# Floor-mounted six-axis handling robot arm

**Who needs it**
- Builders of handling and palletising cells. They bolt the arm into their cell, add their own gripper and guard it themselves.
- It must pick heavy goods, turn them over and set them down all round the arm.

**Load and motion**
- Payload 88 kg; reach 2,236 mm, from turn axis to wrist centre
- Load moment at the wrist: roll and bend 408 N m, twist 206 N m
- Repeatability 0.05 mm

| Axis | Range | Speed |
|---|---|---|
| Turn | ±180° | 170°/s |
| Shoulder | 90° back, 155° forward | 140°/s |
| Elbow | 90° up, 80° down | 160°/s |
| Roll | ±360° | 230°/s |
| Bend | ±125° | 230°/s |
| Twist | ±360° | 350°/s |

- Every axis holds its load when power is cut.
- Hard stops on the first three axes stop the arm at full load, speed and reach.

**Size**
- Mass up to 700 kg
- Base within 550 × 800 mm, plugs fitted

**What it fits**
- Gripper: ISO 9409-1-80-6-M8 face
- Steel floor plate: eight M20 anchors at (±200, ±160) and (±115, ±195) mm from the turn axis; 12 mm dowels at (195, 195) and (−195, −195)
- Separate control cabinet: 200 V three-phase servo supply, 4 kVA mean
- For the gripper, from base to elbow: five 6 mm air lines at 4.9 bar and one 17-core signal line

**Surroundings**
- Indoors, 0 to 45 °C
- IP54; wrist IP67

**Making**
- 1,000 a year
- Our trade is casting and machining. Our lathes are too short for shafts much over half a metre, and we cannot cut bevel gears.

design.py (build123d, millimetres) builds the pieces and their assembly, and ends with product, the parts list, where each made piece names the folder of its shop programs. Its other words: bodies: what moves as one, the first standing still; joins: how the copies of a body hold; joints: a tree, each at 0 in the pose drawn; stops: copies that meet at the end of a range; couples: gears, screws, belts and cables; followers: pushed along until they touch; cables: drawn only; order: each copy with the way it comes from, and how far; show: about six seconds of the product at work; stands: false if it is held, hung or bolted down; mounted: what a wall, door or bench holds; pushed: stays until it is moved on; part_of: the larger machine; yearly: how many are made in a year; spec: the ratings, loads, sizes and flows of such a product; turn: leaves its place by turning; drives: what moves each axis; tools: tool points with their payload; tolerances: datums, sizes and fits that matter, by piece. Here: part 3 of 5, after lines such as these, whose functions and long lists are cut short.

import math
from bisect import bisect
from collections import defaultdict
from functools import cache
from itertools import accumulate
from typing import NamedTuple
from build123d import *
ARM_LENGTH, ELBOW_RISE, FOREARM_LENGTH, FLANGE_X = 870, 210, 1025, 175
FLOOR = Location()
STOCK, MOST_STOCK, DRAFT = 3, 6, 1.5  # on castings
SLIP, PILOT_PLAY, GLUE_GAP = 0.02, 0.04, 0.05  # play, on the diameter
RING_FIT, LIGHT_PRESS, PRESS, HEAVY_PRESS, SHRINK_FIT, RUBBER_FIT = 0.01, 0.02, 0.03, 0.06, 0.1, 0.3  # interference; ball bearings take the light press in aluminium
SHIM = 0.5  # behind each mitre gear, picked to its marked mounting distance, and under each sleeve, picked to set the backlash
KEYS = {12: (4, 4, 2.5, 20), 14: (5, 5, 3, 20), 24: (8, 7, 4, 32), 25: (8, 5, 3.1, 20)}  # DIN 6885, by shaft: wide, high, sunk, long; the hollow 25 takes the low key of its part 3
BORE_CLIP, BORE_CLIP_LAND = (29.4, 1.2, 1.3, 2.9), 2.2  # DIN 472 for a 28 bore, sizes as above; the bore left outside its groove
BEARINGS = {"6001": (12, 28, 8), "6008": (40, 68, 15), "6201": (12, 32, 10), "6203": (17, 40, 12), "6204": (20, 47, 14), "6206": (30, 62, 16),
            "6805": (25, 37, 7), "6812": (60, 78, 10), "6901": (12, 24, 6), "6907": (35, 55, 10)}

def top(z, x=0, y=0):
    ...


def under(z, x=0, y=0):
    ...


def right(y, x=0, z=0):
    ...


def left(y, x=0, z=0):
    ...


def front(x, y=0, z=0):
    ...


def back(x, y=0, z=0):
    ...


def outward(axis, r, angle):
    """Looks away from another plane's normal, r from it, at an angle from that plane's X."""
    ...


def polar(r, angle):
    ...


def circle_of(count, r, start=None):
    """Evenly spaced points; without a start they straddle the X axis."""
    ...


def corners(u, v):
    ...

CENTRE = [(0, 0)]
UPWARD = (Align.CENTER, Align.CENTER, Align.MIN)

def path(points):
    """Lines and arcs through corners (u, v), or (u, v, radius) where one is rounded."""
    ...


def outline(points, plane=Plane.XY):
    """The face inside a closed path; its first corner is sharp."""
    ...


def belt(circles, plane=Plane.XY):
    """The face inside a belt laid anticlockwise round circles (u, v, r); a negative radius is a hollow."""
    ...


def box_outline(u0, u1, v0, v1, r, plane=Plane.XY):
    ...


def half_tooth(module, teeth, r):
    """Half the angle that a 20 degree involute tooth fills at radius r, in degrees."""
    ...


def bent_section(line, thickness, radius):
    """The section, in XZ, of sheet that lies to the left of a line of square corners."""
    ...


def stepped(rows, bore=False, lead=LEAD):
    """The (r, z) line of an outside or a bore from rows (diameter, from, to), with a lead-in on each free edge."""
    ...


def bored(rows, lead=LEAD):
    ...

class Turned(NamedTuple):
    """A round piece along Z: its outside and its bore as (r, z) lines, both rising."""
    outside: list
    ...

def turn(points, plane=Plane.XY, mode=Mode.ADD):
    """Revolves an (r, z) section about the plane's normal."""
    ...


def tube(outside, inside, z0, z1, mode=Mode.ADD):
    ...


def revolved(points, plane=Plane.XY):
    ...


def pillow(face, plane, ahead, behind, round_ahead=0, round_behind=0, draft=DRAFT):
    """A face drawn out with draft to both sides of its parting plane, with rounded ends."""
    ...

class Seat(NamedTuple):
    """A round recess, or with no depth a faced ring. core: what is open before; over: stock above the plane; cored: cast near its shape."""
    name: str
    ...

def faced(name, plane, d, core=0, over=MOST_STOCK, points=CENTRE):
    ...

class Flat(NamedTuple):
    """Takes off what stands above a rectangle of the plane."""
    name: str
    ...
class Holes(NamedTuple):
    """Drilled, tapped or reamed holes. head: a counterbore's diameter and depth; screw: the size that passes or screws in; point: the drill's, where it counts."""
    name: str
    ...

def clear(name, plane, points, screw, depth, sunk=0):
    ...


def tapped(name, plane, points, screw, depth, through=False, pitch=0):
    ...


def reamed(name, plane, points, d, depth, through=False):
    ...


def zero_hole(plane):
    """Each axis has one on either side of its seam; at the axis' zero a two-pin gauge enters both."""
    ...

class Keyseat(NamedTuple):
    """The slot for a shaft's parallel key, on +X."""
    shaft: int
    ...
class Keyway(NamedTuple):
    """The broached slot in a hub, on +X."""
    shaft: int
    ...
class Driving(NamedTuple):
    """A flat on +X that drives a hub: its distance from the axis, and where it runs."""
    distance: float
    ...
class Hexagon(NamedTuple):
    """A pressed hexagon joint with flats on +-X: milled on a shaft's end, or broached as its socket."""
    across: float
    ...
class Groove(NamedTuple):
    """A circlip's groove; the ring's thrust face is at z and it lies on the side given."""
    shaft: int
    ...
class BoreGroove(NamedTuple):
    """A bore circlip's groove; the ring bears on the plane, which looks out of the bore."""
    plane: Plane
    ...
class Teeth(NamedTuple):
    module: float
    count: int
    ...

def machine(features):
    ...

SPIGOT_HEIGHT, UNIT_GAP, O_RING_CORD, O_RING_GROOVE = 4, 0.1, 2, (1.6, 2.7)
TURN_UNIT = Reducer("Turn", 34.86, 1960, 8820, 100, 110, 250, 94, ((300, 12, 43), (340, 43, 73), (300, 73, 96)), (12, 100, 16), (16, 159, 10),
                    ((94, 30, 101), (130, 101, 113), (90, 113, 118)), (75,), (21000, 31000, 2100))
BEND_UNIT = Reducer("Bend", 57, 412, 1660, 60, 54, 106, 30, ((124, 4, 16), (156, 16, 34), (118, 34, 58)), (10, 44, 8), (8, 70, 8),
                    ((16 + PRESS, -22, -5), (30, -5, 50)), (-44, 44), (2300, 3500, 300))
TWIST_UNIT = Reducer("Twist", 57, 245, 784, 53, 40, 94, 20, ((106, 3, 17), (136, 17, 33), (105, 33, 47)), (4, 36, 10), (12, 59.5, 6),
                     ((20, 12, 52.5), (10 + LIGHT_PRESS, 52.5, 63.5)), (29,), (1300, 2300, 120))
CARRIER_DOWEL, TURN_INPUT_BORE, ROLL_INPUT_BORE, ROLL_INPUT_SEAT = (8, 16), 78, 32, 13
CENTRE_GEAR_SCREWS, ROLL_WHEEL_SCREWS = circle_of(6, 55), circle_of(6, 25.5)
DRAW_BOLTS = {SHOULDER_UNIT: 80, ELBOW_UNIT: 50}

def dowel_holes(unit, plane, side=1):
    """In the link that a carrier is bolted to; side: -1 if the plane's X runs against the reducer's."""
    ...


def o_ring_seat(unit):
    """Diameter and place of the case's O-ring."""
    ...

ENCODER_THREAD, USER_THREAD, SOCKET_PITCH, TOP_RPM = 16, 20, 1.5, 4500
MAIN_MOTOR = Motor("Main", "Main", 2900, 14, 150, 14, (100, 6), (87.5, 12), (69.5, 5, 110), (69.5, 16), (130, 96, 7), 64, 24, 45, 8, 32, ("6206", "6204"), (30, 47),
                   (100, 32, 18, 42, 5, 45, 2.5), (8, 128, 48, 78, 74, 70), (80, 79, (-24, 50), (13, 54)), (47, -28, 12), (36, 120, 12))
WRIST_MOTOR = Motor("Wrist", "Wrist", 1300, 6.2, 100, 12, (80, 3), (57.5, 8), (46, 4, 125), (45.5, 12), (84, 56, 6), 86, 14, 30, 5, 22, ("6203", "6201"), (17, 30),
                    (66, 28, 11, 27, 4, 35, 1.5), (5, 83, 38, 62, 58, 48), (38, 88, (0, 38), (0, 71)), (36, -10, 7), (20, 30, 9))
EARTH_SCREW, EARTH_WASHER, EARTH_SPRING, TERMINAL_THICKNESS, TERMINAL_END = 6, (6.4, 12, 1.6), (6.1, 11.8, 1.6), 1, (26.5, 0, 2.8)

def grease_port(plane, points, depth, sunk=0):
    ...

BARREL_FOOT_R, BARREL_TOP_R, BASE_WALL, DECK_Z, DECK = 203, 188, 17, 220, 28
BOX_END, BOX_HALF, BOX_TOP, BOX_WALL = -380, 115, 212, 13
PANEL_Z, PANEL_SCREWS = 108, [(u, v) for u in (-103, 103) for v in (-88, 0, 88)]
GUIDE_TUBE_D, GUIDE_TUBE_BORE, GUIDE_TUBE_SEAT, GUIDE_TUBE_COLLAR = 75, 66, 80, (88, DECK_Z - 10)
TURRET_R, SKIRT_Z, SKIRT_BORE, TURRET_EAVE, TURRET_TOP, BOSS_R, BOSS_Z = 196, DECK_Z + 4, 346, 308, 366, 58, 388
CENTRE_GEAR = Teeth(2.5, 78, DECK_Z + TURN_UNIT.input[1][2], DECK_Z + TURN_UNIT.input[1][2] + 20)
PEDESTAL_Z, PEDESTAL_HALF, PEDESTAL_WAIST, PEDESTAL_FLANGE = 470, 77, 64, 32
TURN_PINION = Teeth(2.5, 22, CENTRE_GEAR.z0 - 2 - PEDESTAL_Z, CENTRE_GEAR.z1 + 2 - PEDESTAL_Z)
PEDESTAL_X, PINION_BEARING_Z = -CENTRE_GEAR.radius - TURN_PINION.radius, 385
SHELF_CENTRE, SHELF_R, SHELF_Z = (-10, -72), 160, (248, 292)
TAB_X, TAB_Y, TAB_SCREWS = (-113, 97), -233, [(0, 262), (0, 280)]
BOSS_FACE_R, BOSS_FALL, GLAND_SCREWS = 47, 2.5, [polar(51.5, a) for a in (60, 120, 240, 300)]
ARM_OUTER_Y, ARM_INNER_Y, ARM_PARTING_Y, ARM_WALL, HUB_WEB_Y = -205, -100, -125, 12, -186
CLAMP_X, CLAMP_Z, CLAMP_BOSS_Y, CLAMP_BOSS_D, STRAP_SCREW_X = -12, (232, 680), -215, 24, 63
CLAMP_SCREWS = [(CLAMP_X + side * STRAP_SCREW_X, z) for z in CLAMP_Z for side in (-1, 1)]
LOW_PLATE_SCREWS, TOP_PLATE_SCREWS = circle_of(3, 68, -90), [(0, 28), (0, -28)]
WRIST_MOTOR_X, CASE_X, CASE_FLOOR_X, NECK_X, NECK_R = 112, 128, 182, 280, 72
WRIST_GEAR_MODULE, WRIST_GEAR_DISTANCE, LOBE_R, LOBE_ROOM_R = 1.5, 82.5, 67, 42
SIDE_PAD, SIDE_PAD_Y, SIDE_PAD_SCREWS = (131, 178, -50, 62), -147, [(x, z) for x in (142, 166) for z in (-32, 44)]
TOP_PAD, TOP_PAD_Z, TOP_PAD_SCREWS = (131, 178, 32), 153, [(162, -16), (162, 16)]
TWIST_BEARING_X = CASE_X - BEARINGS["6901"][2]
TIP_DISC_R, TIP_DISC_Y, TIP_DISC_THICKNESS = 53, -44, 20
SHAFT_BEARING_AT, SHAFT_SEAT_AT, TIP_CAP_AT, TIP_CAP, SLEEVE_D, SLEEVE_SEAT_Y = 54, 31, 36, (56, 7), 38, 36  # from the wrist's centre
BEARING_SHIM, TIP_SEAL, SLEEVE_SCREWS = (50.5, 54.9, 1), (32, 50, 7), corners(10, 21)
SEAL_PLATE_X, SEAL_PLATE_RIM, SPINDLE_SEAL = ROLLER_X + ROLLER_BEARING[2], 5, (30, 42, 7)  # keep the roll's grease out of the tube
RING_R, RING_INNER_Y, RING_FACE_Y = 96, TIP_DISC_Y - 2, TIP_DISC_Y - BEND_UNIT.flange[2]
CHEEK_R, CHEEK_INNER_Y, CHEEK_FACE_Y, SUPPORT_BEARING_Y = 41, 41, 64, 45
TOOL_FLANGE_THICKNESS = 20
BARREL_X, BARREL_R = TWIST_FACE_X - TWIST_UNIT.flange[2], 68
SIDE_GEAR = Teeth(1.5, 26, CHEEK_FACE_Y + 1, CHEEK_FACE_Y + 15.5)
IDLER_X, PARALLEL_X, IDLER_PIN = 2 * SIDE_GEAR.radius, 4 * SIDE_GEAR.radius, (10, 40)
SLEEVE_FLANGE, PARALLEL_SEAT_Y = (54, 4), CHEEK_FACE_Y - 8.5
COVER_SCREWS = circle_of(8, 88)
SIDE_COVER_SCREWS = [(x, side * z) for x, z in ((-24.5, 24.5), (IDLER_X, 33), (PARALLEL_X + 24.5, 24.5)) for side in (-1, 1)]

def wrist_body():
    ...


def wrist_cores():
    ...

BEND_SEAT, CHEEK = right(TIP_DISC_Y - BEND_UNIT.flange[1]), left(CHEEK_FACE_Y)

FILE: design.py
WRIST_FEATURES = {
    "ring": faced("ring's face", right(RING_FACE_Y), 2 * RING_R + 4, BEND_UNIT.flange[0] - 6, STOCK + 2),
    "pocket": Seat("bend flange's pocket", right(RING_FACE_Y), BEND_UNIT.flange[0] + 2, BEND_UNIT.flange[2] - BEND_UNIT.flange[1], BEND_UNIT.case[0][0] - 2 * STOCK, cored=True),
    "pilot": Seat("bend reducer's pilot", BEND_SEAT, BEND_UNIT.case[0][0], BEND_UNIT.flange[1] + TIP_DISC_THICKNESS + 3, 90),
    "bend case": tapped("bend case threads", BEND_SEAT, BEND_UNIT.case_ring, 8, RING_INNER_Y - BEND_SEAT.origin.Y, through=True),
    "cover": tapped("bend cover threads", right(RING_FACE_Y), COVER_SCREWS, 6, 13),
    "cheek": Flat("cheek's face", left(CHEEK_FACE_Y, BARREL_X / 2 - 15), BARREL_X + 60, 2 * CHEEK_R + 20, 5),
    "support": Seat("support bearing's seat", CHEEK, BEARINGS["6907"][1] - LIGHT_PRESS, CHEEK_FACE_Y - CHEEK_INNER_Y + 1),
    "collar": faced("sleeve flange's seat", left(PARALLEL_SEAT_Y, PARALLEL_X), SLEEVE_FLANGE[0] + 1, over=CHEEK_FACE_Y - PARALLEL_SEAT_Y),
    "sleeve": Seat("sleeve's seat and gear room", left(PARALLEL_SEAT_Y, PARALLEL_X), SLEEVE_D, PARALLEL_SEAT_Y + 4),
    "sleeve screws": tapped("sleeve threads", left(PARALLEL_SEAT_Y, PARALLEL_X), SLEEVE_SCREWS, 4, 11),
    "idler": reamed("idler pin's hole", left(CHEEK_FACE_Y, IDLER_X), CENTRE, IDLER_PIN[0] - PRESS, CHEEK_FACE_Y - CHEEK_INNER_Y, through=True),
    "side cover": tapped("side cover threads", CHEEK, [(-x, z) for x, z in SIDE_COVER_SCREWS], 5, 11),
    "barrel": faced("barrel's face", front(BARREL_X), 2 * BARREL_R + 4, 90, STOCK + 1),
    "twist pilot": Seat("twist reducer's pilot", front(BARREL_X), TWIST_UNIT.pilot[0], 15, 90),
    "twist room": Seat("room for its carrier", front(BARREL_X - 15), TWIST_UNIT.carrier + 3, 6, 28, lead=0),
    "mitre room": Seat("room for its mitre gear", front(BARREL_X - 21), 40, 21, 24, lead=0),
    "twist case": tapped("twist case threads", front(BARREL_X), TWIST_UNIT.case_ring, 6, 11),
    "grease": grease_port(right(-73, BARREL_X - 18), CENTRE, 28, sunk=8),  # the twist's outlet
    "bend zero": zero_hole(top(CHEEK_R + 0.5, 0, CHEEK_FACE_Y - 12)),
    "twist zero": zero_hole(outward(front(BARREL_X - 7), BARREL_R + 0.5, 75)),  # its mate is the tool flange's large dowel hole
}


def make_wrist_housing():
    with BuildPart() as wrist:
        add(wrist_body())
        add(wrist_cores(), mode=Mode.SUBTRACT)
        machine(WRIST_FEATURES.values())
    return wrist.part


BEND_COVER = Turned([(RING_R - 0.6, 0), (RING_R, 0.6), (RING_R, 15, 10), (62, 33, 40), (0, 33)], [(79, 0), (79, 9.5), (61, 9.5), (61, 27.5), (0, 27.5), (0, 33)])
BEND_COVER_HOLES = clear("cover screws", top(24), COVER_SCREWS, 6, 24, sunk=15)
BEND_COVER_PORT = grease_port(top(33), [(70, 0)], 24, sunk=9)  # the bend's inlet


def make_bend_cover():
    with BuildPart() as cover:
        turn([*BEND_COVER.outside, *BEND_COVER.inside[-2::-1]])
        machine([BEND_COVER_HOLES, BEND_COVER_PORT])
    return cover.part


SIDE_COVER_HEIGHT, SIDE_COVER_ROOM, SIDE_COVER_BEVEL = 27, (24, 22.5), 2
SIDE_COVER_HOLES = clear("cover screws", top(SIDE_COVER_HEIGHT), SIDE_COVER_SCREWS, 5, SIDE_COVER_HEIGHT, sunk=15)
SIDE_COVER_PORT = grease_port(left(CHEEK_R + 1, IDLER_X / 2, 12), CENTRE, CHEEK_R + 1 - SIDE_COVER_ROOM[0])  # the twist's inlet


def side_cover_outline(r):
    return belt([(0, 0, r), (PARALLEL_X, 0, r)])


def make_side_cover():
    with BuildPart() as cover:
        extrude(side_cover_outline(CHEEK_R + 1), SIDE_COVER_HEIGHT)
        chamfer(cover.faces().sort_by(Axis.Z)[-1].edges(), SIDE_COVER_BEVEL)
        extrude(side_cover_outline(SIDE_COVER_ROOM[0]), SIDE_COVER_ROOM[1], mode=Mode.SUBTRACT)
        machine([SIDE_COVER_HOLES, SIDE_COVER_PORT])
    return cover.part


# The tool face is ISO 9409-1-80-6-M8: pilot 100 h7, bore 50 H7.
TOOL_PILOT, TOOL_BORE, TOOL_CIRCLE_R = 100, 50, 40
TOOL_FLANGE = Turned(stepped([(TOOL_PILOT, 0, TOOL_FLANGE_THICKNESS)], lead=1),
                     bored([(TWIST_UNIT.spigot, 0, SPIGOT_HEIGHT + 1), (0, SPIGOT_HEIGHT + 1, TOOL_FLANGE_THICKNESS - 8), (TOOL_BORE, TOOL_FLANGE_THICKNESS - 8, TOOL_FLANGE_THICKNESS)]))
TOOL_FACE = top(TOOL_FLANGE_THICKNESS)
TOOL_FLANGE_HOLES = [clear("flange screws", TOOL_FACE, TWIST_UNIT.carrier_ring, 10, TOOL_FLANGE_THICKNESS, sunk=11), tapped("tool threads", TOOL_FACE, circle_of(6, TOOL_CIRCLE_R, 0), 8, 14),
                     reamed("large dowel hole", TOOL_FACE, [(0, TOOL_CIRCLE_R)], 8, 14), reamed("small dowel hole", TOOL_FACE, [(0, -TOOL_CIRCLE_R)], 6, 10)]
TOOL_FLANGE_DOWEL = dowel_holes(TWIST_UNIT, under(0), side=-1)


def turned(shape, features=()):
    with BuildPart() as piece:
        turn(shape.section())
        machine(features)
    return piece.part


def make_tool_flange():
    return turned(TOOL_FLANGE, [*TOOL_FLANGE_HOLES, TOOL_FLANGE_DOWEL])


# ================================================================ Gears and shafts
GUIDE_TUBE = Turned(stepped([(GUIDE_TUBE_SEAT + HEAVY_PRESS, DECK_Z - DECK, GUIDE_TUBE_COLLAR[1]), (GUIDE_TUBE_COLLAR[0], GUIDE_TUBE_COLLAR[1], GUIDE_TUBE_COLLAR[1] + 5),
                             (GUIDE_TUBE_D, GUIDE_TUBE_COLLAR[1] + 5, BOSS_Z + 4)]), bored([(GUIDE_TUBE_BORE, DECK_Z - DECK, BOSS_Z + 4)], 1))
CENTRE_GEAR_BLANK = Turned(stepped([(CENTRE_GEAR.tip, CENTRE_GEAR.z0, CENTRE_GEAR.z1)]), bored([(TURN_UNIT.input[2][0], CENTRE_GEAR.z0, CENTRE_GEAR.z1)]))
CENTRE_GEAR_HOLES = clear("gear screws", top(CENTRE_GEAR.z1), CENTRE_GEAR_SCREWS, 8, CENTRE_GEAR.z1 - CENTRE_GEAR.z0, sunk=9)
END_WASHER = {24: (8.4, 30, 3), 14: (5.3, 18, 2), 12: (4.3, 15.5, 1.5)}  # by shaft
END_SCREW = {24: (8, 20), 14: (5, 12), 12: (4, 12)}


def pinion_end(m):
    """Where the end washer bears, a little past the motor's shaft."""
    return m.shoulder - m.reach - 1


def pinion_blank(m, teeth, hub):
    """hub: rows between the teeth and the motor's shoulder."""
    end = pinion_end(m)
    nose = [(hub[0][0], end, teeth.z0)] if end < teeth.z0 else []
    well = [(END_WASHER[m.shaft][1] + 2, teeth.z0, end)] if teeth.z0 < end else []
    return Turned(stepped([*nose, (teeth.tip, teeth.z0, teeth.z1), *hub]), bored([*well, (m.shaft, end, m.shoulder)], 0.3))


def wrist_stage(wheel_teeth, x):
    """A wheel at x along the forearm, and its pinion along its motor."""
    pinion_teeth = round(2 * WRIST_GEAR_DISTANCE / WRIST_GEAR_MODULE) - wheel_teeth
    return Teeth(WRIST_GEAR_MODULE, wheel_teeth, x, x + 12), Teeth(WRIST_GEAR_MODULE, pinion_teeth, WRIST_MOTOR_X - x - 13, WRIST_MOTOR_X - x + 1)


TWIST_WHEEL, TWIST_PINION = wrist_stage(60, 131)
BEND_WHEEL, BEND_PINION = wrist_stage(66, 149)
ROLL_WHEEL, ROLL_PINION = wrist_stage(80, 166)
PINION_HUB, SPINDLE_BEARING_X, CROSS_BEARING_Y, SPINDLE_SPACER, HUB_SPACER = 26, 183, 47, (25, 28.5, 5), (12, 15.5, 2)
# Each hub's diameter and ends. The twist wheel and the side gears are clamped by end screws; the bend wheel is shrunk on.
TWIST_HUB = (22, CASE_X + HUB_SPACER[2], 151)
BEND_HUB = (36, 156.5, SPINDLE_BEARING_X - SPINDLE_SPACER[2])
SIDE_HUB = (22, CROSS_BEARING_Y + BEARINGS["6001"][2] + HUB_SPACER[2], SIDE_GEAR.z1)
TWIST_KEY_X, BEND_KEY_X, SIDE_KEY_Y = sum(TWIST_HUB[1:]) / 2, sum(BEND_HUB[1:]) / 2, SIDE_HUB[1] + 10.5
PINIONS = {"turn": (pinion_blank(MAIN_MOTOR, TURN_PINION, [(46, TURN_PINION.z1, PINION_BEARING_Z - PEDESTAL_Z), (BEARINGS["6008"][0] + RING_FIT, PINION_BEARING_Z - PEDESTAL_Z, MAIN_MOTOR.shoulder)]),
                    [TURN_PINION, Keyway(MAIN_MOTOR.shaft, pinion_end(MAIN_MOTOR), MAIN_MOTOR.shoulder)]),
           **{name: (pinion_blank(WRIST_MOTOR, teeth, [(PINION_HUB, teeth.z1, WRIST_MOTOR.shoulder)]), [teeth, Keyway(WRIST_MOTOR.shaft, pinion_end(WRIST_MOTOR), WRIST_MOTOR.shoulder)])
              for name, teeth in (("roll", ROLL_PINION), ("bend", BEND_PINION), ("twist", TWIST_PINION))}}
ROLL_WHEEL_HOLES = clear("wheel screws", under(ROLL_WHEEL.z0), ROLL_WHEEL_SCREWS, 5, ROLL_WHEEL.z1 - ROLL_WHEEL.z0, sunk=5.5)
WHEELS = {"roll": (Turned(stepped([(ROLL_WHEEL.tip, ROLL_WHEEL.z0, ROLL_WHEEL.z1), (68, ROLL_WHEEL.z1, ROLL_WHEEL.z1 + 3)]),
                          bored([(BEND_HUB[0] + 2, ROLL_WHEEL.z0, ROLL_WHEEL.z1), (BEARINGS["6812"][0], ROLL_WHEEL.z1, ROLL_WHEEL.z1 + 3)], 0.4)),
                   [ROLL_WHEEL, ROLL_WHEEL_HOLES]),
          "bend": (Turned(stepped([(BEND_WHEEL.tip, *BEND_WHEEL[2:]), (54, BEND_WHEEL.z1, BEND_WHEEL.z1 + 3), (BEND_HUB[0], BEND_WHEEL.z1 + 3, BEND_HUB[2])]),
                          bored([(40, BEND_WHEEL.z0, BEND_HUB[1]), (25 - SLIP - LIGHT_PRESS, *BEND_HUB[1:])], 0.4)),
                   [BEND_WHEEL, tapped("puller threads", under(BEND_WHEEL.z0), [(0, 34), (0, -34)], 6, BEND_WHEEL.z1 - BEND_WHEEL.z0, through=True), Keyway(25, *BEND_HUB[1:])]),
          "twist": (Turned(stepped([(TWIST_HUB[0], TWIST_HUB[1], TWIST_WHEEL.z0), (TWIST_WHEEL.tip, *TWIST_WHEEL[2:]), (TWIST_HUB[0], TWIST_WHEEL.z1, TWIST_HUB[2])], lead=0.4),
                           bored([(12 + RING_FIT + SLIP, *TWIST_HUB[1:])], 0.3)), [TWIST_WHEEL, Keyway(12, *TWIST_HUB[1:])]),
          "side": (Turned(stepped([(SIDE_HUB[0], SIDE_HUB[1], SIDE_GEAR.z0), (SIDE_GEAR.tip, *SIDE_GEAR[2:])], lead=0.4), bored([(12, *SIDE_HUB[1:])], 0.3)), [SIDE_GEAR, Keyway(12, *SIDE_HUB[1:])])}
THRUST_WASHER, NEEDLE_CUP, IDLER_FLOAT = (10 + PILOT_PLAY, 24, 1), (10 + SLIP, 14, 15), 0.3
IDLER = SIDE_GEAR._replace(z0=CHEEK_FACE_Y + THRUST_WASHER[2], z1=CHEEK_FACE_Y + SIDE_COVER_ROOM[1] - THRUST_WASHER[2] - IDLER_FLOAT)
WHEELS["idler"] = (Turned(stepped([(IDLER.tip, *IDLER[2:])], lead=0.4), bored([(14 - LIGHT_PRESS, *IDLER[2:])], 0.4)), [IDLER])

# The long shafts are each turned in two lengths, to suit the lathe, and pressed into one on the bench
BEND_JOINT_X, BEND_HEXAGON, TWIST_JOINT_X, TWIST_HEXAGON = 435, 22, 495, 10
SPINDLE_WAIST, SPINDLE_TRACK_X, SEAL_LEAD_IN = 28, 315, 4  # from here the bend spindle is ground for its seal
JOINT_LAND, BEND_LAND, TWIST_LAND = 10, 26, 12  # a ground round centres and holds each joint, behind its tight hexagon
BEND_HEXAGON_X, TWIST_HEXAGON_X = BEND_JOINT_X + JOINT_LAND, TWIST_JOINT_X + JOINT_LAND
MITRE_FRONT, MITRE_BACK, TWIST_SHOULDER, BEND_SHAFT_END, BEND_PINION_BACK, BEND_GEAR_BACK = 13.5, 24.5, 54.5, 61.5, 84, -TIP_DISC_Y - 5  # from the cones' apex
SMALL_MITRE_FLAT, BEND_PINION_FLAT, BEND_GEAR_FLAT = 4.2, 11.5, 7
SPINDLE_BUSH, SPINDLE_BUSH_X, TWIST_SEAL, CLIP_PLAY, END_GAP = (14 + PILOT_PLAY, 20 + PRESS, 10), BEND_HEXAGON_X + 31, (15, 24, 5), 0.1, 0.5
TWIST_SPACER = (12, 15.5, TWIST_SHOULDER - MITRE_BACK - 2 * BEARINGS["6901"][2])
SHAFTS = {
    "bend spindle": (Turned(stepped([(25 - SLIP, BEND_HUB[1] - 4.5, SPINDLE_BEARING_X), (25 + RING_FIT, SPINDLE_BEARING_X, SPINDLE_BEARING_X + 7), (SPINDLE_WAIST, SPINDLE_BEARING_X + 7, SPINDLE_TRACK_X - SEAL_LEAD_IN)], lead=0.4)[:-2]
                            + [(SPINDLE_WAIST / 2, SPINDLE_TRACK_X - SEAL_LEAD_IN), (SPINDLE_SEAL[0] / 2, SPINDLE_TRACK_X)]
                            + stepped([(SPINDLE_SEAL[0], SPINDLE_TRACK_X, BEND_JOINT_X), (BEND_LAND + HEAVY_PRESS, BEND_JOINT_X, BEND_HEXAGON_X),
                                       (25.2, BEND_HEXAGON_X, BEND_HEXAGON_X + 22), (BEND_HEXAGON - 0.2, BEND_HEXAGON_X + 22, BEND_HEXAGON_X + 25)], lead=0.4)[2:],
                            bored([(15, BEND_HUB[1] - 4.5, BEND_HEXAGON_X + 25)], 0)),
                     [Groove(25, BEND_HUB[1] - CLIP_PLAY, -1), Keyseat(25, BEND_KEY_X), Hexagon(BEND_HEXAGON + PRESS, BEND_HEXAGON_X + 1, BEND_HEXAGON_X + 25)]),

    "bend shaft": (Turned(stepped([(30, BEND_JOINT_X, FOREARM_LENGTH - BEND_PINION_BACK), (25 + PRESS, FOREARM_LENGTH - BEND_PINION_BACK, FOREARM_LENGTH - BEND_SHAFT_END)]),
                          bored([(BEND_LAND, BEND_JOINT_X, BEND_HEXAGON_X + 2), (BEND_HEXAGON, BEND_HEXAGON_X + 2, SPINDLE_BUSH_X), (20, SPINDLE_BUSH_X, SPINDLE_BUSH_X + SPINDLE_BUSH[2]),
                                 (18, SPINDLE_BUSH_X + SPINDLE_BUSH[2], FOREARM_LENGTH - BEND_SHAFT_END)], 0.4)),
                   [Hexagon(BEND_HEXAGON, BEND_JOINT_X, BEND_HEXAGON_X + 26, True), Driving(BEND_PINION_FLAT, FOREARM_LENGTH - BEND_PINION_BACK, FOREARM_LENGTH - BEND_SHAFT_END)]),
    "twist spindle": (Turned(stepped([(12 + RING_FIT, TWIST_BEARING_X + END_GAP, TWIST_HUB[2]), (14, TWIST_HUB[2], TWIST_JOINT_X), (TWIST_LAND + PRESS, TWIST_JOINT_X, TWIST_HEXAGON_X),
                                      (11.4, TWIST_HEXAGON_X, TWIST_HEXAGON_X + 19), (TWIST_HEXAGON - 0.2, TWIST_HEXAGON_X + 19, TWIST_HEXAGON_X + 22)], lead=0.2)),
                      [Keyseat(12, TWIST_KEY_X), tapped("end thread", under(TWIST_BEARING_X + END_GAP), CENTRE, END_SCREW[12][0], 12), Hexagon(TWIST_HEXAGON + PRESS, TWIST_HEXAGON_X + 1, TWIST_HEXAGON_X + 22)]),
    "twist shaft": (Turned(stepped([(TWIST_SEAL[0], TWIST_JOINT_X, FOREARM_LENGTH - TWIST_SHOULDER), (12 + RING_FIT, FOREARM_LENGTH - TWIST_SHOULDER, FOREARM_LENGTH - MITRE_BACK),
                                    (10 + LIGHT_PRESS, FOREARM_LENGTH - MITRE_BACK, FOREARM_LENGTH - MITRE_FRONT)], lead=0.3),
                           bored([(TWIST_LAND, TWIST_JOINT_X, TWIST_HEXAGON_X + 2), (TWIST_HEXAGON, TWIST_HEXAGON_X + 2, TWIST_HEXAGON_X + 27), (0, TWIST_HEXAGON_X + 27, FOREARM_LENGTH - MITRE_FRONT)], 0.3)),
                    [Hexagon(TWIST_HEXAGON, TWIST_JOINT_X, TWIST_HEXAGON_X + 23, True), Driving(SMALL_MITRE_FLAT, FOREARM_LENGTH - MITRE_BACK, FOREARM_LENGTH - MITRE_FRONT)]),
    "cross shaft": (Turned(stepped([(10 + LIGHT_PRESS, MITRE_FRONT, MITRE_BACK), (12 + RING_FIT, MITRE_BACK, MITRE_BACK + 8), (15, MITRE_BACK + 8, CROSS_BEARING_Y), (12 + RING_FIT, CROSS_BEARING_Y, CROSS_BEARING_Y + 8),
                                    (12 - SLIP, CROSS_BEARING_Y + 8, SIDE_HUB[2] - END_GAP)], lead=0.3)),
                    [Keyseat(12, SIDE_KEY_Y), tapped("end thread", top(SIDE_HUB[2] - END_GAP), CENTRE, END_SCREW[12][0], 12), Driving(SMALL_MITRE_FLAT, MITRE_FRONT, MITRE_BACK)]),
}
SLEEVE_SEAL, SLEEVE_SEAL_Y = (35, 55, 7), SUPPORT_BEARING_Y + BEARINGS["6907"][2] + 1  # keeps the side gears' grease in
SLEEVE_CLIP, SLEEVE_FROM = BoreGroove(under(MITRE_BACK - BORE_CLIP[2])), MITRE_BACK - BORE_CLIP[2] - BORE_CLIP_LAND


def sleeve(seat, neck=()):
    """A cartridge for a mitre gear's shaft: it slides into its seat, onto a shim, and comes out again by the shaft's end thread. neck: rows after its flange."""
    flange = (SLEEVE_FLANGE[0], seat + SHIM, seat + SHIM + SLEEVE_FLANGE[1])
    rows = [(SLEEVE_D - 4, SLEEVE_FROM, MITRE_BACK), (SLEEVE_D - SLIP, MITRE_BACK, flange[1]), flange, *neck]
    return (Turned(stepped(rows), bored([(BEARINGS["6001"][1] + RING_FIT, SLEEVE_FROM, CROSS_BEARING_Y + 8), (SIDE_HUB[0] + 2, CROSS_BEARING_Y + 8, rows[-1][2])], 0.4)),
            [SLEEVE_CLIP, clear("sleeve screws", top(flange[2]), SLEEVE_SCREWS, 4, SLEEVE_FLANGE[1])])


SLEEVES = {"Bearing sleeve": sleeve(SLEEVE_SEAT_Y, [(SLEEVE_D, SLEEVE_SEAT_Y + SHIM + SLEEVE_FLANGE[1], SUPPORT_BEARING_Y), (SLEEVE_SEAL[0] - SLIP, SUPPORT_BEARING_Y, CHEEK_FACE_Y - 0.5)]),
           "Parallel sleeve": sleeve(PARALLEL_SEAT_Y)}


def make_guide_tube():
    return turned(GUIDE_TUBE)


def make_centre_gear():
    return turned(CENTRE_GEAR_BLANK, [CENTRE_GEAR, CENTRE_GEAR_HOLES])


def make_bearing_sleeve():
    return turned(*SLEEVES["Bearing sleeve"])


def make_parallel_sleeve():
    return turned(*SLEEVES["Parallel sleeve"])


def make_sleeve_shim():
    with BuildPart() as shim:
        tube(SLEEVE_FLANGE[0], SLEEVE_D + 0.2, 0, SHIM)
        clear("sleeve screws", top(SHIM), SLEEVE_SCREWS, 4, SHIM).cut()
    return shim.part


def make_turn_pinion():
    return turned(*PINIONS["turn"])


def make_roll_pinion():
    return turned(*PINIONS["roll"])


def make_bend_pinion():
    return turned(*PINIONS["bend"])


def make_twist_pinion():
    return turned(*PINIONS["twist"])


def make_roll_wheel():
    return turned(*WHEELS["roll"])


def make_bend_wheel():
    return turned(*WHEELS["bend"])


def make_twist_wheel():
    return turned(*WHEELS["twist"])


def make_side_gear():
    return turned(*WHEELS["side"])


def make_idler_gear():
    return turned(*WHEELS["idler"])


def make_bend_spindle():
    return turned(*SHAFTS["bend spindle"])


def make_bend_shaft():
    return turned(*SHAFTS["bend shaft"])


def make_twist_spindle():
    return turned(*SHAFTS["twist spindle"])


def make_twist_shaft():
    return turned(*SHAFTS["twist shaft"])


def make_cross_shaft():
    return turned(*SHAFTS["cross shaft"])


# The mitre gears are bought to drawing from a gear cutter, for want of a bevel generator
class Mitre(NamedTuple):
    """A lapped mitre gear, its cone's apex at the origin and its hub toward +Z."""
    module: float
    count: int
    face: float
    hub: tuple  # rows after the gear's back: (diameter, to)
    bore: tuple  # rows from its front: (diameter, to)
    flat: float
    lead_in: tuple = (0, 0)  # of a shank that enters a seal: less on the radius, long

    @property
    def radius(self):
        return self.module * self.count / 2


SMALL_MITRE = Mitre(2, 17, 8, ((15.6, MITRE_BACK - SHIM),), ((10, MITRE_BACK - SHIM),), SMALL_MITRE_FLAT)
BEND_MITRE_PINION = Mitre(2, 25, 7.5, ((41, SHAFT_BEARING_AT - 21), (BEARINGS["6907"][0] + RING_FIT, SHAFT_BEARING_AT), (TIP_SEAL[0], BEND_PINION_BACK)),
                          ((BEARINGS["6901"][1] + PILOT_PLAY, TWIST_SHOULDER), (20, TWIST_SHOULDER + 1.5), (TWIST_SEAL[1], BEND_SHAFT_END - 0.5), (25, BEND_PINION_BACK)), BEND_PINION_FLAT, (1.5, 5))
BEND_MITRE_GEAR = Mitre(2, 25, 7.5, ((30, BEND_GEAR_BACK - SHIM),), ((16, BEND_GEAR_BACK - SHIM),), BEND_GEAR_FLAT)


@cache
def make_mitre_gear(gear):
    m, cone = gear.module, gear.radius * math.sqrt(2)
    small = 1 - gear.face / cone
    on_back_cone = lambda high, k=1: (k * (cone + high) / math.sqrt(2), k * (cone - high) / math.sqrt(2))
    rows = lambda start, steps: [(d, z0, z1) for (d, z1), z0 in zip(steps, [start, *(z for _, z in steps)])]
    bore = rows(on_back_cone(-2 * m, small)[1], gear.bore)
    hub = stepped(rows(on_back_cone(-2 * m)[1], gear.hub), lead=0)
    if gear.lead_in[0]:
        (seat, step), (track, _), (_, end) = hub[-3:]
        hub[-3:] = [(seat, step - 1), (seat - 0.5, step), (track, step), (track, end - gear.lead_in[1]), (track - gear.lead_in[0], end)]
    virtual = gear.count * math.sqrt(2)
    flank = [(high, math.radians(180 / virtual - half_tooth(m, virtual, cone + high)) * (cone + high)) for high in (-1.25 * m, -0.6 * m, 0, 0.6 * m, 1.2 * m)]
    gap = lambda k: Face(Wire.make_polygon([(on_back_cone(high, k)[0], k * side * half, on_back_cone(high, k)[1]) for side in (1, -1) for high, half in flank[::side]]))
    with BuildPart() as cutter:
        loft([gap(small - 0.05), gap(1.05)], ruled=True)
    with BuildPart() as wheel:
        turn([on_back_cone(-2 * m, small), on_back_cone(m, small), on_back_cone(m), on_back_cone(-2 * m), *hub, *bored(bore, 0.3)[:1:-1], (bore[0][0] / 2, bore[0][1])])
        with PolarLocations(0, gear.count, 180 / gear.count):
            add(cutter.part, mode=Mode.SUBTRACT)
        Driving(gear.flat + SLIP, *bore[-1][1:]).fill(bore[-1][0])
    return wheel.part


# ================================================================ Plates, brackets and clamps
PLATE_SPACER, PALE_THICKNESS = (6.4, 12, HUB_WEB_Y - ARM_OUTER_Y + 1), 3
PALE_Y = HUB_WEB_Y - PLATE_SPACER[2]
GUARD_POSTS, POST_D, POST_LENGTH, GUARD_THICKNESS = [(59, 54), (47, 108), (-87, 68)], 14, 96, 3  # the two conduits lie one on the other under the guard
CONDUIT_D, CONDUIT_PITCH, CONDUIT_GRIP = 44, 47, 1
LINER_HALF_WIDTH, LINER_HEIGHT, LINER_LENGTH, LINER_SQUEEZE, LINER_PEG = 52, 27, 58, 0.4, (8, 2)
STRAP_THICKNESS, STRAP_WIDTH, STRAP_END, BRACKET_THICKNESS, RAIL_THICKNESS = 2, 36, 72, 6, 3
TAB_TOP_Z, TRAY_SCREW_Y, TRAY_EDGE_Y, TRAY_CLAMP = 318, -212, -182, (-10, -254)
TRAY_Z = TAB_TOP_Z + BRACKET_THICKNESS
BRACKET_Y, BRACKET_WEB_X, BRACKET_Z, BRACKET_CLAMP, BRACKET_CLAMP_TILT = CLAMP_BOSS_Y - RAIL_THICKNESS, 116, 6, (38, 10), 30
OUTLET_COVER_Y, OUTLET_COVER_SCREWS, OUTLET_Z = -183, [(0, 24), (0, -24)], 176
AIR_HOSE, AIR_THREAD, AIR_HOLE, AIR_NUT, AIR_FITTING_ENDS = 6, 12, 12.4, (15, 2.5), (-19, 9)
PANEL_THICKNESS, PANEL_SIZE = 4, (2 * BOX_HALF - 4, 200)
SIGNAL_INLET, SIGNAL_THREAD = (-11, 30), 25  # the encoders' round socket
AIR_PORTS, AIR_OUTLETS = [(76 - 26 * k, 68) for k in range(5)], [(24 * k - 60, 0) for k in range(5)]
USER_INLET, USER_OUTLET, MEDIA_HOLE = (-62, 68), (60, 0), 20  # the gripper's signal line; the outlet cover blanks the hole for a second one
GROMMET_Z, GROMMET_HEIGHT, GROMMET_ROOM = BOSS_Z - BOSS_FALL - 0.5, 31.5, (45, 21)  # shuts the guide tube, and holds the conduits to the head
GLAND_SPACER, GLAND_THICKNESS, CONDUIT_HOLES = (5.3, 8, 30), 3, [(-CONDUIT_PITCH / 2, 0), (CONDUIT_PITCH / 2, 0)]
TUBE_BUSH = Turned(stepped([(GUIDE_TUBE_BORE + 0.08, -14, 0), (GUIDE_TUBE_D - 1, 0, 2)]), bored([(GUIDE_TUBE_BORE - 5, -14, 2)], 1))  # lines each mouth of the guide tube
HOSES_ASIDE = (-29, -22, -15, 15, 22)  # from the middle between the conduits, which they run in
PANEL_EARTH = (40, -8)
BOARD_AT, BOARD_SIZE, BOARD_THICKNESS, BOARD_SCREWS, STANDOFF_LENGTH = (-59, 26), (62, 62), 1.6, corners(26, 26), 12
BOARD_INLET_PLUG, BOARD_ENCODER_PLUG, BOARD_BATTERY_PLUG = (22, -14), (22, 4), (0, 22)
BATTERY_AT, BATTERY_SCREWS = (-56, -48), [(-28, 0), (28, 0)]


class Housing(NamedTuple):
    """A heavy-duty connector of the B series, at its place on the panel. span: between its fixing screws; cable: the diameter that it grips."""
    name: str
    size: str
    at: tuple
    span: float
    cable: float
    modules: str
    grams: tuple  # socket, plug

    @property
    def window(self):
        return self.span - 22, 35

    @property
    def socket_holes(self):
        return [clear("socket screws", top(SOCKET_FLANGE), corners(self.span / 2, 16), 4, SOCKET_FLANGE), tapped("hood threads", top(SOCKET_HEIGHT), self.hood_holes.points, 4, 12)]

    @property
    def hood_holes(self):
        return clear("locking screws", top(HOOD_HEIGHT), [(side * (self.span / 2 - 12), 0) for side in (-1, 1)], 4, HOOD_HEIGHT - SOCKET_HEIGHT)


# No two of the base's connectors are of one size, so none mates with another's socket.
SOCKET_FLANGE, SOCKET_HEIGHT, SOCKET_BACK, HOOD_HEIGHT = 4.5, 24, 38, 66
MAIN_HOUSING = Housing("Main", "24B", (34, -44), 130, 30, "6 module places: 3 of 1 pole 120 A, 3 of 2 poles 70 A", (380, 560))
WRIST_HOUSING = Housing("Wrist", "10B", (53, 28), 83, 18, "3 module places, each of 3 poles 40 A and 4 poles 10 A", (210, 300))
HOUSINGS = (MAIN_HOUSING, WRIST_HOUSING)


def around(centres, points):
    return [(x + u, y + v) for x, y in centres for u, v in points]


class Sheet(NamedTuple):
    """A flat piece: its outline, thickness, holes from its top face, and windows."""
    outline: Face
    thickness: float
    holes: list
    windows: list = ()


class Bent(NamedTuple):
    """A strip bent square along a line in XZ; the sheet lies to the left of the line."""
    line: list
    thickness: float
    radius: float
    width: float
    holes: list


def peg_holes(plane, points, thickness):
    return Holes("liner's peg hole", plane, points, LINER_PEG[0] + 0.5, thickness)


def through(name, points, screw, thickness, tap=False, pitch=0):
    return tapped(name, top(thickness), points, screw, thickness, True, pitch) if tap else clear(name, top(thickness), points, screw, thickness)


TRAY_CLAMP_SCREWS = [(TRAY_CLAMP[0], TRAY_CLAMP[1] + side * STRAP_SCREW_X) for side in (-1, 1)]
SHEETS = {
    "shoulder plate": Sheet(belt([(0, 0, 137), (62, 178, 12), (-96, 178, 12)]), PALE_THICKNESS,
                            [through("plate screws", LOW_PLATE_SCREWS, 6, PALE_THICKNESS), through("post screws", GUARD_POSTS, 6, PALE_THICKNESS)]),
    "elbow plate": Sheet(belt([(0, 0, 80), (-62, -64, 10), (54, -64, 10)]), PALE_THICKNESS, [through("plate screws", TOP_PLATE_SCREWS, 6, PALE_THICKNESS)]),
    "conduit guard": Sheet(belt([(-108, 78, 14), (-22, 72, 85), (50, 32, 30), (42, 108, 25), (-6, 98, -16)]), GUARD_THICKNESS, [through("post screws", GUARD_POSTS, 6, GUARD_THICKNESS)]),
    "conduit rail": Sheet(box_outline(CLAMP_X - STRAP_END, CLAMP_X + STRAP_END, CLAMP_Z[0] - 30, CLAMP_Z[1] + 32, 8), RAIL_THICKNESS,
                          [through("clamp screws", CLAMP_SCREWS, 6, RAIL_THICKNESS), peg_holes(top(RAIL_THICKNESS), [(CLAMP_X, z) for z in CLAMP_Z], RAIL_THICKNESS)]),
    "conduit tray": Sheet(outline([(0, TRAY_EDGE_Y), (TAB_X[0] - 16, TRAY_EDGE_Y, 6), (TAB_X[0] - 16, -238, 12), (TRAY_CLAMP[0] - 46, -252, 20), (TRAY_CLAMP[0] - 27, TRAY_CLAMP_SCREWS[0][1] - 11, 12),
                                   (TRAY_CLAMP[0] + 27, TRAY_CLAMP_SCREWS[0][1] - 11, 12), (TRAY_CLAMP[0] + 46, -252, 20), (TAB_X[1] + 16, -238, 12), (TAB_X[1] + 16, TRAY_EDGE_Y, 6)]), BRACKET_THICKNESS,
                          [through("tab screws", [(x, TRAY_SCREW_Y) for x in TAB_X], 6, BRACKET_THICKNESS), through("clamp threads", TRAY_CLAMP_SCREWS, 6, BRACKET_THICKNESS, True),
                           peg_holes(top(BRACKET_THICKNESS), [TRAY_CLAMP], BRACKET_THICKNESS)]),
    "gland plate": Sheet(belt([(u, v, 6.5) for u, v in GLAND_SCREWS[:2]] + [(-CONDUIT_PITCH / 2, 0, BOSS_R - CONDUIT_PITCH / 2 - 1)]
                              + [(u, v, 6.5) for u, v in GLAND_SCREWS[2:]] + [(CONDUIT_PITCH / 2, 0, BOSS_R - CONDUIT_PITCH / 2 - 1)]), GLAND_THICKNESS,
                         [through("gland screws", GLAND_SCREWS, 5, GLAND_THICKNESS)], [belt([(u, v, CONDUIT_D / 2 + 2) for u, v in CONDUIT_HOLES])]),
    "outlet cover": Sheet(box_outline(-22, 22, -34, 34, 4), STRAP_THICKNESS, [through("cover screws", OUTLET_COVER_SCREWS, 5, STRAP_THICKNESS)]),
    "connector panel": Sheet(box_outline(-PANEL_SIZE[0] / 2, PANEL_SIZE[0] / 2, -PANEL_SIZE[1] / 2, PANEL_SIZE[1] / 2, 6), PANEL_THICKNESS,
                             [through("panel screws", PANEL_SCREWS, 6, PANEL_THICKNESS), through("socket threads", [p for h in HOUSINGS for p in around([h.at], h.socket_holes[0].points)], 4, PANEL_THICKNESS, True),
                              Holes("air ports", top(PANEL_THICKNESS), AIR_PORTS, AIR_HOLE, PANEL_THICKNESS), through("battery threads", around([BATTERY_AT], BATTERY_SCREWS), 4, PANEL_THICKNESS, True),
                              Holes("standoff holes", top(PANEL_THICKNESS), around([BOARD_AT], BOARD_SCREWS), 4.2, PANEL_THICKNESS),
                              Holes("earth stud's hole", top(PANEL_THICKNESS), [PANEL_EARTH], EARTH_SCREW, PANEL_THICKNESS),
                              through("user socket's thread", [USER_INLET], USER_THREAD, PANEL_THICKNESS, True, SOCKET_PITCH),
                              through("signal socket's thread", [SIGNAL_INLET], SIGNAL_THREAD, PANEL_THICKNESS, True, SOCKET_PITCH)],
                             [box_outline(u - wide / 2, u + wide / 2, v - high / 2, v + high / 2, 3) for (u, v), (wide, high) in ((h.at, h.window) for h in HOUSINGS)]),
}
STRAP_TOP = 2 * LINER_HEIGHT - LINER_SQUEEZE
BRACKET_CLAMP_SCREWS = around([BRACKET_CLAMP], [polar(STRAP_SCREW_X, a - BRACKET_CLAMP_TILT) for a in (0, 180)])
BENT = {
    "clamp strap": Bent([(-STRAP_END, 0), (-LINER_HALF_WIDTH, 0), (-LINER_HALF_WIDTH, STRAP_TOP), (LINER_HALF_WIDTH, STRAP_TOP), (LINER_HALF_WIDTH, 0), (STRAP_END, 0)], STRAP_THICKNESS, 2, STRAP_WIDTH,
                        [through("strap screws", [(-STRAP_SCREW_X, 0), (STRAP_SCREW_X, 0)], 6, STRAP_THICKNESS), peg_holes(top(STRAP_TOP + STRAP_THICKNESS), CENTRE, STRAP_THICKNESS)]),
    "tray tab": Bent([(TAB_Y, SHELF_Z[0] + 2), (TAB_Y, TAB_TOP_Z), (TRAY_SCREW_Y + 12, TAB_TOP_Z)], BRACKET_THICKNESS, 6, 30,
                     [clear("tab screws", back(TAB_Y - BRACKET_THICKNESS), TAB_SCREWS, 6, BRACKET_THICKNESS), tapped("tray thread", top(TRAY_Z), [(TRAY_SCREW_Y, 0)], 6, BRACKET_THICKNESS, True)]),
    "elbow bracket": Bent([(-28, BRACKET_Y), (BRACKET_WEB_X, BRACKET_Y), (BRACKET_WEB_X, SIDE_PAD_Y - BRACKET_THICKNESS), (SIDE_PAD[1], SIDE_PAD_Y - BRACKET_THICKNESS)], BRACKET_THICKNESS, 6, 108,
                          [tapped("clamp threads", under(BRACKET_Y), [(x, z - BRACKET_Z) for x, z in BRACKET_CLAMP_SCREWS], 6, BRACKET_THICKNESS, True),
                           tapped("cover threads", front(BRACKET_WEB_X, 0, OUTLET_COVER_Y), [(v, u) for u, v in OUTLET_COVER_SCREWS], 5, BRACKET_THICKNESS, True),
                           clear("foot screws", under(SIDE_PAD_Y - BRACKET_THICKNESS), [(x, z - BRACKET_Z) for x, z in SIDE_PAD_SCREWS], 6, BRACKET_THICKNESS),
                           peg_holes(under(BRACKET_Y), [(BRACKET_CLAMP[0], BRACKET_CLAMP[1] - BRACKET_Z)], BRACKET_THICKNESS),
                           Holes("media outlet", front(BRACKET_WEB_X, 0, OUTLET_COVER_Y), CENTRE, MEDIA_HOLE, BRACKET_THICKNESS)]),
    "outlet bracket": Bent([(CASE_X, OUTLET_Z + 16), (CASE_X, TOP_PAD_Z), (TOP_PAD[1] - 2, TOP_PAD_Z)], PANEL_THICKNESS, 4, 152,
                           [Holes("air outlets", front(CASE_X + PANEL_THICKNESS, 0, OUTLET_Z), AIR_OUTLETS, AIR_HOLE, PANEL_THICKNESS),
                            clear("foot screws", top(TOP_PAD_Z + PANEL_THICKNESS), TOP_PAD_SCREWS, 6, PANEL_THICKNESS),
                            tapped("user socket's thread", front(CASE_X + PANEL_THICKNESS, 0, OUTLET_Z), [USER_OUTLET], USER_THREAD, PANEL_THICKNESS, True, SOCKET_PITCH)]),
}


def flat_piece(sheet):
    with BuildPart() as piece:
        extrude(sheet.outline, sheet.thickness, (0, 0, 1))
        for window in sheet.windows:
            extrude(window, sheet.thickness, (0, 0, 1), mode=Mode.SUBTRACT)
        machine(sheet.holes)
    return piece.part


def bent_piece(strip):
    with BuildPart() as piece:
        extrude(bent_section(strip.line, strip.thickness, strip.radius), strip.width / 2, both=True)
        machine(strip.holes)
    return piece.part


def make_shoulder_plate():
    return flat_piece(SHEETS["shoulder plate"])


def make_elbow_plate():
    return flat_piece(SHEETS["elbow plate"])


def make_conduit_guard():
    return flat_piece(SHEETS["conduit guard"])


def make_conduit_rail():
    return flat_piece(SHEETS["conduit rail"])


def make_conduit_tray():
    return flat_piece(SHEETS["conduit tray"])


def make_gland_plate():
    return flat_piece(SHEETS["gland plate"])


def make_outlet_cover():
    return flat_piece(SHEETS["outlet cover"])


def make_connector_panel():
    return flat_piece(SHEETS["connector panel"])


def make_clamp_strap():
    return bent_piece(BENT["clamp strap"])


def make_tray_tab():
    return bent_piece(BENT["tray tab"])


def make_elbow_bracket():
    return bent_piece(BENT["elbow bracket"])


def make_outlet_bracket():
    return bent_piece(BENT["outlet bracket"])


GUARD_POST = Turned(stepped([(POST_D, 0, POST_LENGTH)]))
GUARD_POST_HOLES = [tapped("end thread", plane, CENTRE, 6, 12) for plane in (under(0), top(POST_LENGTH))]


def make_guard_post():
    return turned(GUARD_POST, GUARD_POST_HOLES)


def clamp_liner_body():
    with BuildPart() as liner:
        add(pillow(box_outline(-LINER_HALF_WIDTH, LINER_HALF_WIDTH, -LINER_LENGTH / 2, LINER_LENGTH / 2, 6), Plane.XY, LINER_HEIGHT, 0, 4))
        turn([(0, 0), (LINER_PEG[0] / 2, 0), (LINER_PEG[0] / 2 - 0.2, LINER_PEG[1]), (0, LINER_PEG[1])], top(LINER_HEIGHT))
    return liner.part


def clamp_liner_grooves():
    with BuildPart() as grooves:
        with Locations(*[right(0, side * CONDUIT_PITCH / 2) for side in (-1, 1)]):
            Cylinder((CONDUIT_D - CONDUIT_GRIP) / 2, 2 * LINER_LENGTH)
    return grooves.part


def make_clamp_liner():
    """Half a rubber block; its parting face is z = 0."""
    with BuildPart() as liner:
        add(clamp_liner_body())
        add(clamp_liner_grooves(), mode=Mode.SUBTRACT)
    return liner.part


def loom_grommet_body():
    return revolved(((0, 0), (BOSS_R, 0), (BOSS_R - 0.6, GROMMET_HEIGHT, 2), (0, GROMMET_HEIGHT)))


def loom_grommet_room():
    """The boss's cone, the room over the guide tube, and the holes for conduits and spacers."""
    r, high = GROMMET_ROOM
    with BuildPart() as room:
        turn([(0, 0), (BOSS_R - 1, 0), (BOSS_FACE_R, BOSS_FALL), (r + 0.8, BOSS_FALL), (r + 0.4, high), (0, high)])
        for points, d in ((CONDUIT_HOLES, CONDUIT_D - CONDUIT_GRIP), (GLAND_SCREWS, GLAND_SPACER[1] - RUBBER_FIT)):
            with Locations(*points):
                Cylinder(d / 2, GROMMET_HEIGHT, align=UPWARD)
    return room.part


def make_loom_grommet():
    with BuildPart() as grommet:
        add(loom_grommet_body())
        add(loom_grommet_room(), mode=Mode.SUBTRACT)
    return grommet.part


def make_encoder_supply_board():
    with BuildPart() as board:
        with BuildSketch():
            Rectangle(*BOARD_SIZE)
            with Locations(*BOARD_SCREWS):
                Circle(1.6, mode=Mode.SUBTRACT)
        extrude(amount=BOARD_THICKNESS)
    return board.part


# ================================================================ Bought fittings
BATTERY_EAR = 4.5
BATTERY_HOLES = clear("holder screws", top(BATTERY_EAR), BATTERY_SCREWS, 4, BATTERY_EAR)


def make_base_socket(h):
    half, (wide, high) = h.span / 2, h.window
    with BuildPart() as socket:
        extrude(box_outline(-half - 5, half + 5, -21.5, 21.5, 4), SOCKET_FLANGE)
        extrude(box_outline(7 - half, half - 7, -20, 20, 4), SOCKET_HEIGHT)
        extrude(box_outline(0.5 - wide / 2, wide / 2 - 0.5, 0.5 - high / 2, high / 2 - 0.5, 4), -18)
        tube(h.cable + 3.5, 0, -SOCKET_BACK, -18)  # grips the harness
        machine(h.socket_holes)
    return socket.part


def make_plug_hood(h):
    half = h.span / 2
    with BuildPart() as hood:
        add(pillow(box_outline(3 - half, half - 3, -27, 27, 8), top(SOCKET_FLANGE + 5), HOOD_HEIGHT - SOCKET_FLANGE - 5, 0, 3, draft=1))
        extrude(box_outline(6.8 - half, half - 6.8, -20.2, 20.2, 4), SOCKET_HEIGHT, mode=Mode.SUBTRACT)
        turn(Turned(stepped([(h.cable + 18, HOOD_HEIGHT - 1, HOOD_HEIGHT + 16), (h.cable + 12, HOOD_HEIGHT + 16, HOOD_HEIGHT + 30)], lead=1.5)).section())  # cable gland
        h.hood_holes.cut()
    return hood.part


def make_air_fitting():
    tail, nose = AIR_FITTING_ENDS
    with BuildPart() as fitting:
        turn(Turned(stepped([(10, tail, tail + 3), (AIR_THREAD, tail + 3, 0), (10, 0, nose)]), bored([(AIR_HOSE, tail, tail + 12), (4, tail + 12, nose - 12), (AIR_HOSE, nose - 12, nose)], 0)).section())
        with BuildSketch():
            RegularPolygon(AIR_NUT[0] / 2, 6, major_radius=False)
            Circle(AIR_HOSE / 2, mode=Mode.SUBTRACT)
        extrude(amount=4)
    return fitting.part


def make_battery_pack():
    with BuildPart() as pack:
        extrude(box_outline(-33, 33, -8, 8, 4), BATTERY_EAR)
        extrude(box_outline(-22, 22, -27, 27, 3), 19)
        BATTERY_HOLES.cut()
    return pack.part


def make_buffer(d, high, stud):
    with BuildPart() as buffer:
        turn([(0, -stud[1]), (stud[0] / 2, -stud[1]), (stud[0] / 2, 0), (d / 2, 0), (d / 2, high, 2), (0, high)])
    return buffer.part


# ================================================================ Putting it together
PLACES, BODIES = defaultdict(list), defaultdict(list, base=[])
JOINS, JOINTS, COUPLES, DRIVES, STOPS, GROUPS, CABLES = [], [], [], [], [], [], []
MOTOR_PLUGS, EARTH_RINGS = {}, []
FLIP = Rot(180, 0, 0)


def spot(at, *point):
    return [round(v, 4) for v in (at * Pos(*point)).position]


def way(at, *vector):
    return [round(v, 6) for v in (at * Pos(*vector)).position - at.position]


def lifted(at, z):
    return at * Pos(0, 0, z)


def on(frame, plane):
    return frame * plane.location


def place(piece, at, body):
    PLACES[piece].append(at)
    BODIES[body].append(name := f"{piece}-{len(PLACES[piece])}")
    return name


def copies(piece, shape):
    return [at * shape for at in PLACES[piece]]


def join(kind, *pairs):
    JOINS.extend([a, b, kind] for a, b in pairs)


class Bench:
    """A run of steps; one with a name is built aside as a group. A travel is measured along Z of the place given."""

    def __init__(self, name=None):
        self.name, self.steps = name, []

    def put(self, names, at=FLOOR, travel=0):
        self.steps.append({"put": names, "from": way(at, 0, 0, math.copysign(1, travel)), "travel": abs(travel)} if self.steps else {"put": names})
        return names

    def fit(self, piece, at, body, travel=0):
        return self.put([place(piece, at, body)], at, travel)[0]

    def fit_each(self, piece, at, points, body, travel):
        return self.put([place(piece, at * Pos(u, v), body) for u, v in points], at, travel)

    def unit(self, at, travel, **parts):
        """The parts of one bought unit, each as (piece, place, body)."""
        return dict(zip(parts, self.put([place(*part) for part in parts.values()], at, travel)))

    def bearing(self, number, at, inner_body, outer_body, travel):
        return self.put([place(f"Bearing {number} inner ring", at, inner_body), place(f"Bearing {number} outer ring", at, outer_body)], at, travel)

    def screws(self, frame, holes, length, body, far=False, kind="Screw", over=0):
        """One in each clearance hole; far: its head is at the hole's other end."""
        seat = on(frame, holes.plane)
        seats = [seat * Pos(u, v, -holes.depth) * FLIP if far else seat * Pos(u, v, over - holes.head[1]) for u, v in holes.points]
        return self.put([place(f"{kind} M{holes.screw}x{length}", at, body) for at in seats], seats[0], length + holes.head[1] + 2)

    def key(self, shaft, at, middle, body, out=0, lift=5):
        """Laid in its seat from the side; out: it is first brought in so far along the shaft."""
        seat = on(at, front(shaft / 2 - KEYS[shaft][2], 0, middle))
        self.fit("Key {}x{}x{}".format(*KEYS[shaft][:2], KEYS[shaft][3]), seat, body, 8)
        if out:
            self.aside(way(at, lift, 0, 0), way(at, 0, 0, out))

    def bore_clip(self, frame, groove, body):
        self.fit("Bore circlip 28", on(frame, groove.plane) * FLIP, body, -18)

    def shimmed(self, piece, gear, at, body, travel):
        """A mitre gear on its shim."""
        self.fit(f"Mitre shim {gear.bore[0][0]}", lifted(at, gear.hub[0][1]), body, travel)
        return self.fit(piece, at, body, travel)

    def air_fittings(self, frame, holes, body):
        self.fit_each("Air fitting", at := on(frame, holes.plane), holes.points, body, 22)
        self.fit_each("Air fitting nut", lifted(at, -holes.depth - AIR_NUT[1]), holes.points, body, -18)

    def earth(self, at):
        """A ring terminal between a plain and a spring washer; returns the place on top of them."""
        self.fit("Earth washer", at, "base", 16)
        self.fit("Ring terminal", ring_at := lifted(at, EARTH_WASHER[2]), "base", 16)
        self.fit("Spring washer", spring_at := lifted(ring_at, TERMINAL_THICKNESS), "base", 16)
        EARTH_RINGS.append(ring_at)
        return lifted(spring_at, EARTH_SPRING[2])

    def grease(self, frame, holes, body):
        self.fit_each("Grease plug", lifted(on(frame, holes.plane), -holes.head[1]), holes.points, body, 12 + holes.head[1])

    def dowels(self, frame, holes, body, link):
        """They clock a reducer's carrier on its link."""
        pins = self.fit_each("Dowel {}x{}".format(*CARRIER_DOWEL), lifted(on(frame, holes.plane), -holes.depth), holes.points, body, 12)
        join("press", *[(pin, link) for pin in pins])

    def buffer(self, frame, holes, body):
        self.fit("Buffer", on(frame, holes.plane), body, 14)

    def seal(self, sizes, at, body, travel, seat):
        join("press", (self.fit("Shaft seal {}x{}x{}".format(*sizes), at, body, travel), seat))

    def end_screw(self, shaft, at, body, travel):
        """With its washer, it clamps a hub against the shaft's shoulder."""
        size, length = END_SCREW[shaft]
        self.fit(f"End washer M{size}", at, body, travel)
        self.fit(f"Screw M{size}x{length}", lifted(at, END_WASHER[shaft][2]), body, travel + 10)

    def aside(self, *path):
        """The last step takes these straight moves, from its place outward."""
        self.steps[-1] = {"put": self.steps[-1]["put"], "path": list(path)}

    def take(self, group, at, travel):
        GROUPS.append({"group": group.name, "steps": group.steps})
        self.put([f"@{group.name}"], at, travel)


def hinge(name, carried_by, moves, at, span=None):
    JOINTS.append({"name": name, "type": "hinge", "on": carried_by, "moves": moves, "at": spot(at, 0, 0, 0), "axis": way(at, 0, 0, 1)} | ({"range": span} if span else {}))


def couple(follows, drive, ratio, between, **more):
    COUPLES.append({"follows": follows, "drive": drive, "ratio": round(ratio, 6), "between": between, **more})


def meshed(set_at, set_gear, free_at, free_gear, pitch_point):
    """Turns a gear about its Z so that a gap meets the set gear's tooth: its place, and its turns for one of the other's."""
    def seen_from(at):
        local = (at.inverse() * Pos(*pitch_point)).position
        return math.degrees(math.atan2(local.Y, local.X)), Vector(way(at, -local.Y, local.X, 0))
    (set_angle, set_run), (free_angle, free_run) = seen_from(set_at), seen_from(free_at)
    sense = math.copysign(1, set_run.dot(free_run))
    turn_by = (free_angle + (0.5 - sense * set_angle * set_gear.count / 360) * 360 / free_gear.count) % (360 / free_gear.count)
    return free_at * Rot(0, 0, turn_by), sense * set_gear.count / free_gear.count


def spur_mesh(set_at, set_gear, free_at, free_gear):
    toward = (set_at.inverse() * free_at).position
    return meshed(set_at, set_gear, free_at, free_gear, spot(set_at, *Vector(toward.X, toward.Y).normalized() * set_gear.radius))


def mitre_mesh(set_at, free_at, gear):
    return meshed(set_at, gear, free_at, gear, tuple(Vector(spot(set_at, 0, 0, gear.radius)) + Vector(way(free_at, 0, 0, gear.radius))))

def build_reducer(unit, plane, frames, bodies):
    """frames and bodies: of its case, its carrier and its input."""
    bench, places = Bench(f"{unit.name.lower()} reducer"), [on(frame, plane) for frame in frames]
    names = ("case", "carrier") if unit in DRAW_BOLTS else ("case", "carrier", "input")
    parts = bench.unit(FLOOR, 0, **{part: (f"{unit.name} reducer {part}", at, body) for part, at, body in zip(names, places, bodies)})
    d, z = o_ring_seat(unit)
    bench.fit(f"{unit.name} O-ring", lifted(places[0], z), bodies[0], -30 if unit is BEND_UNIT else 60)
    return bench, parts, places
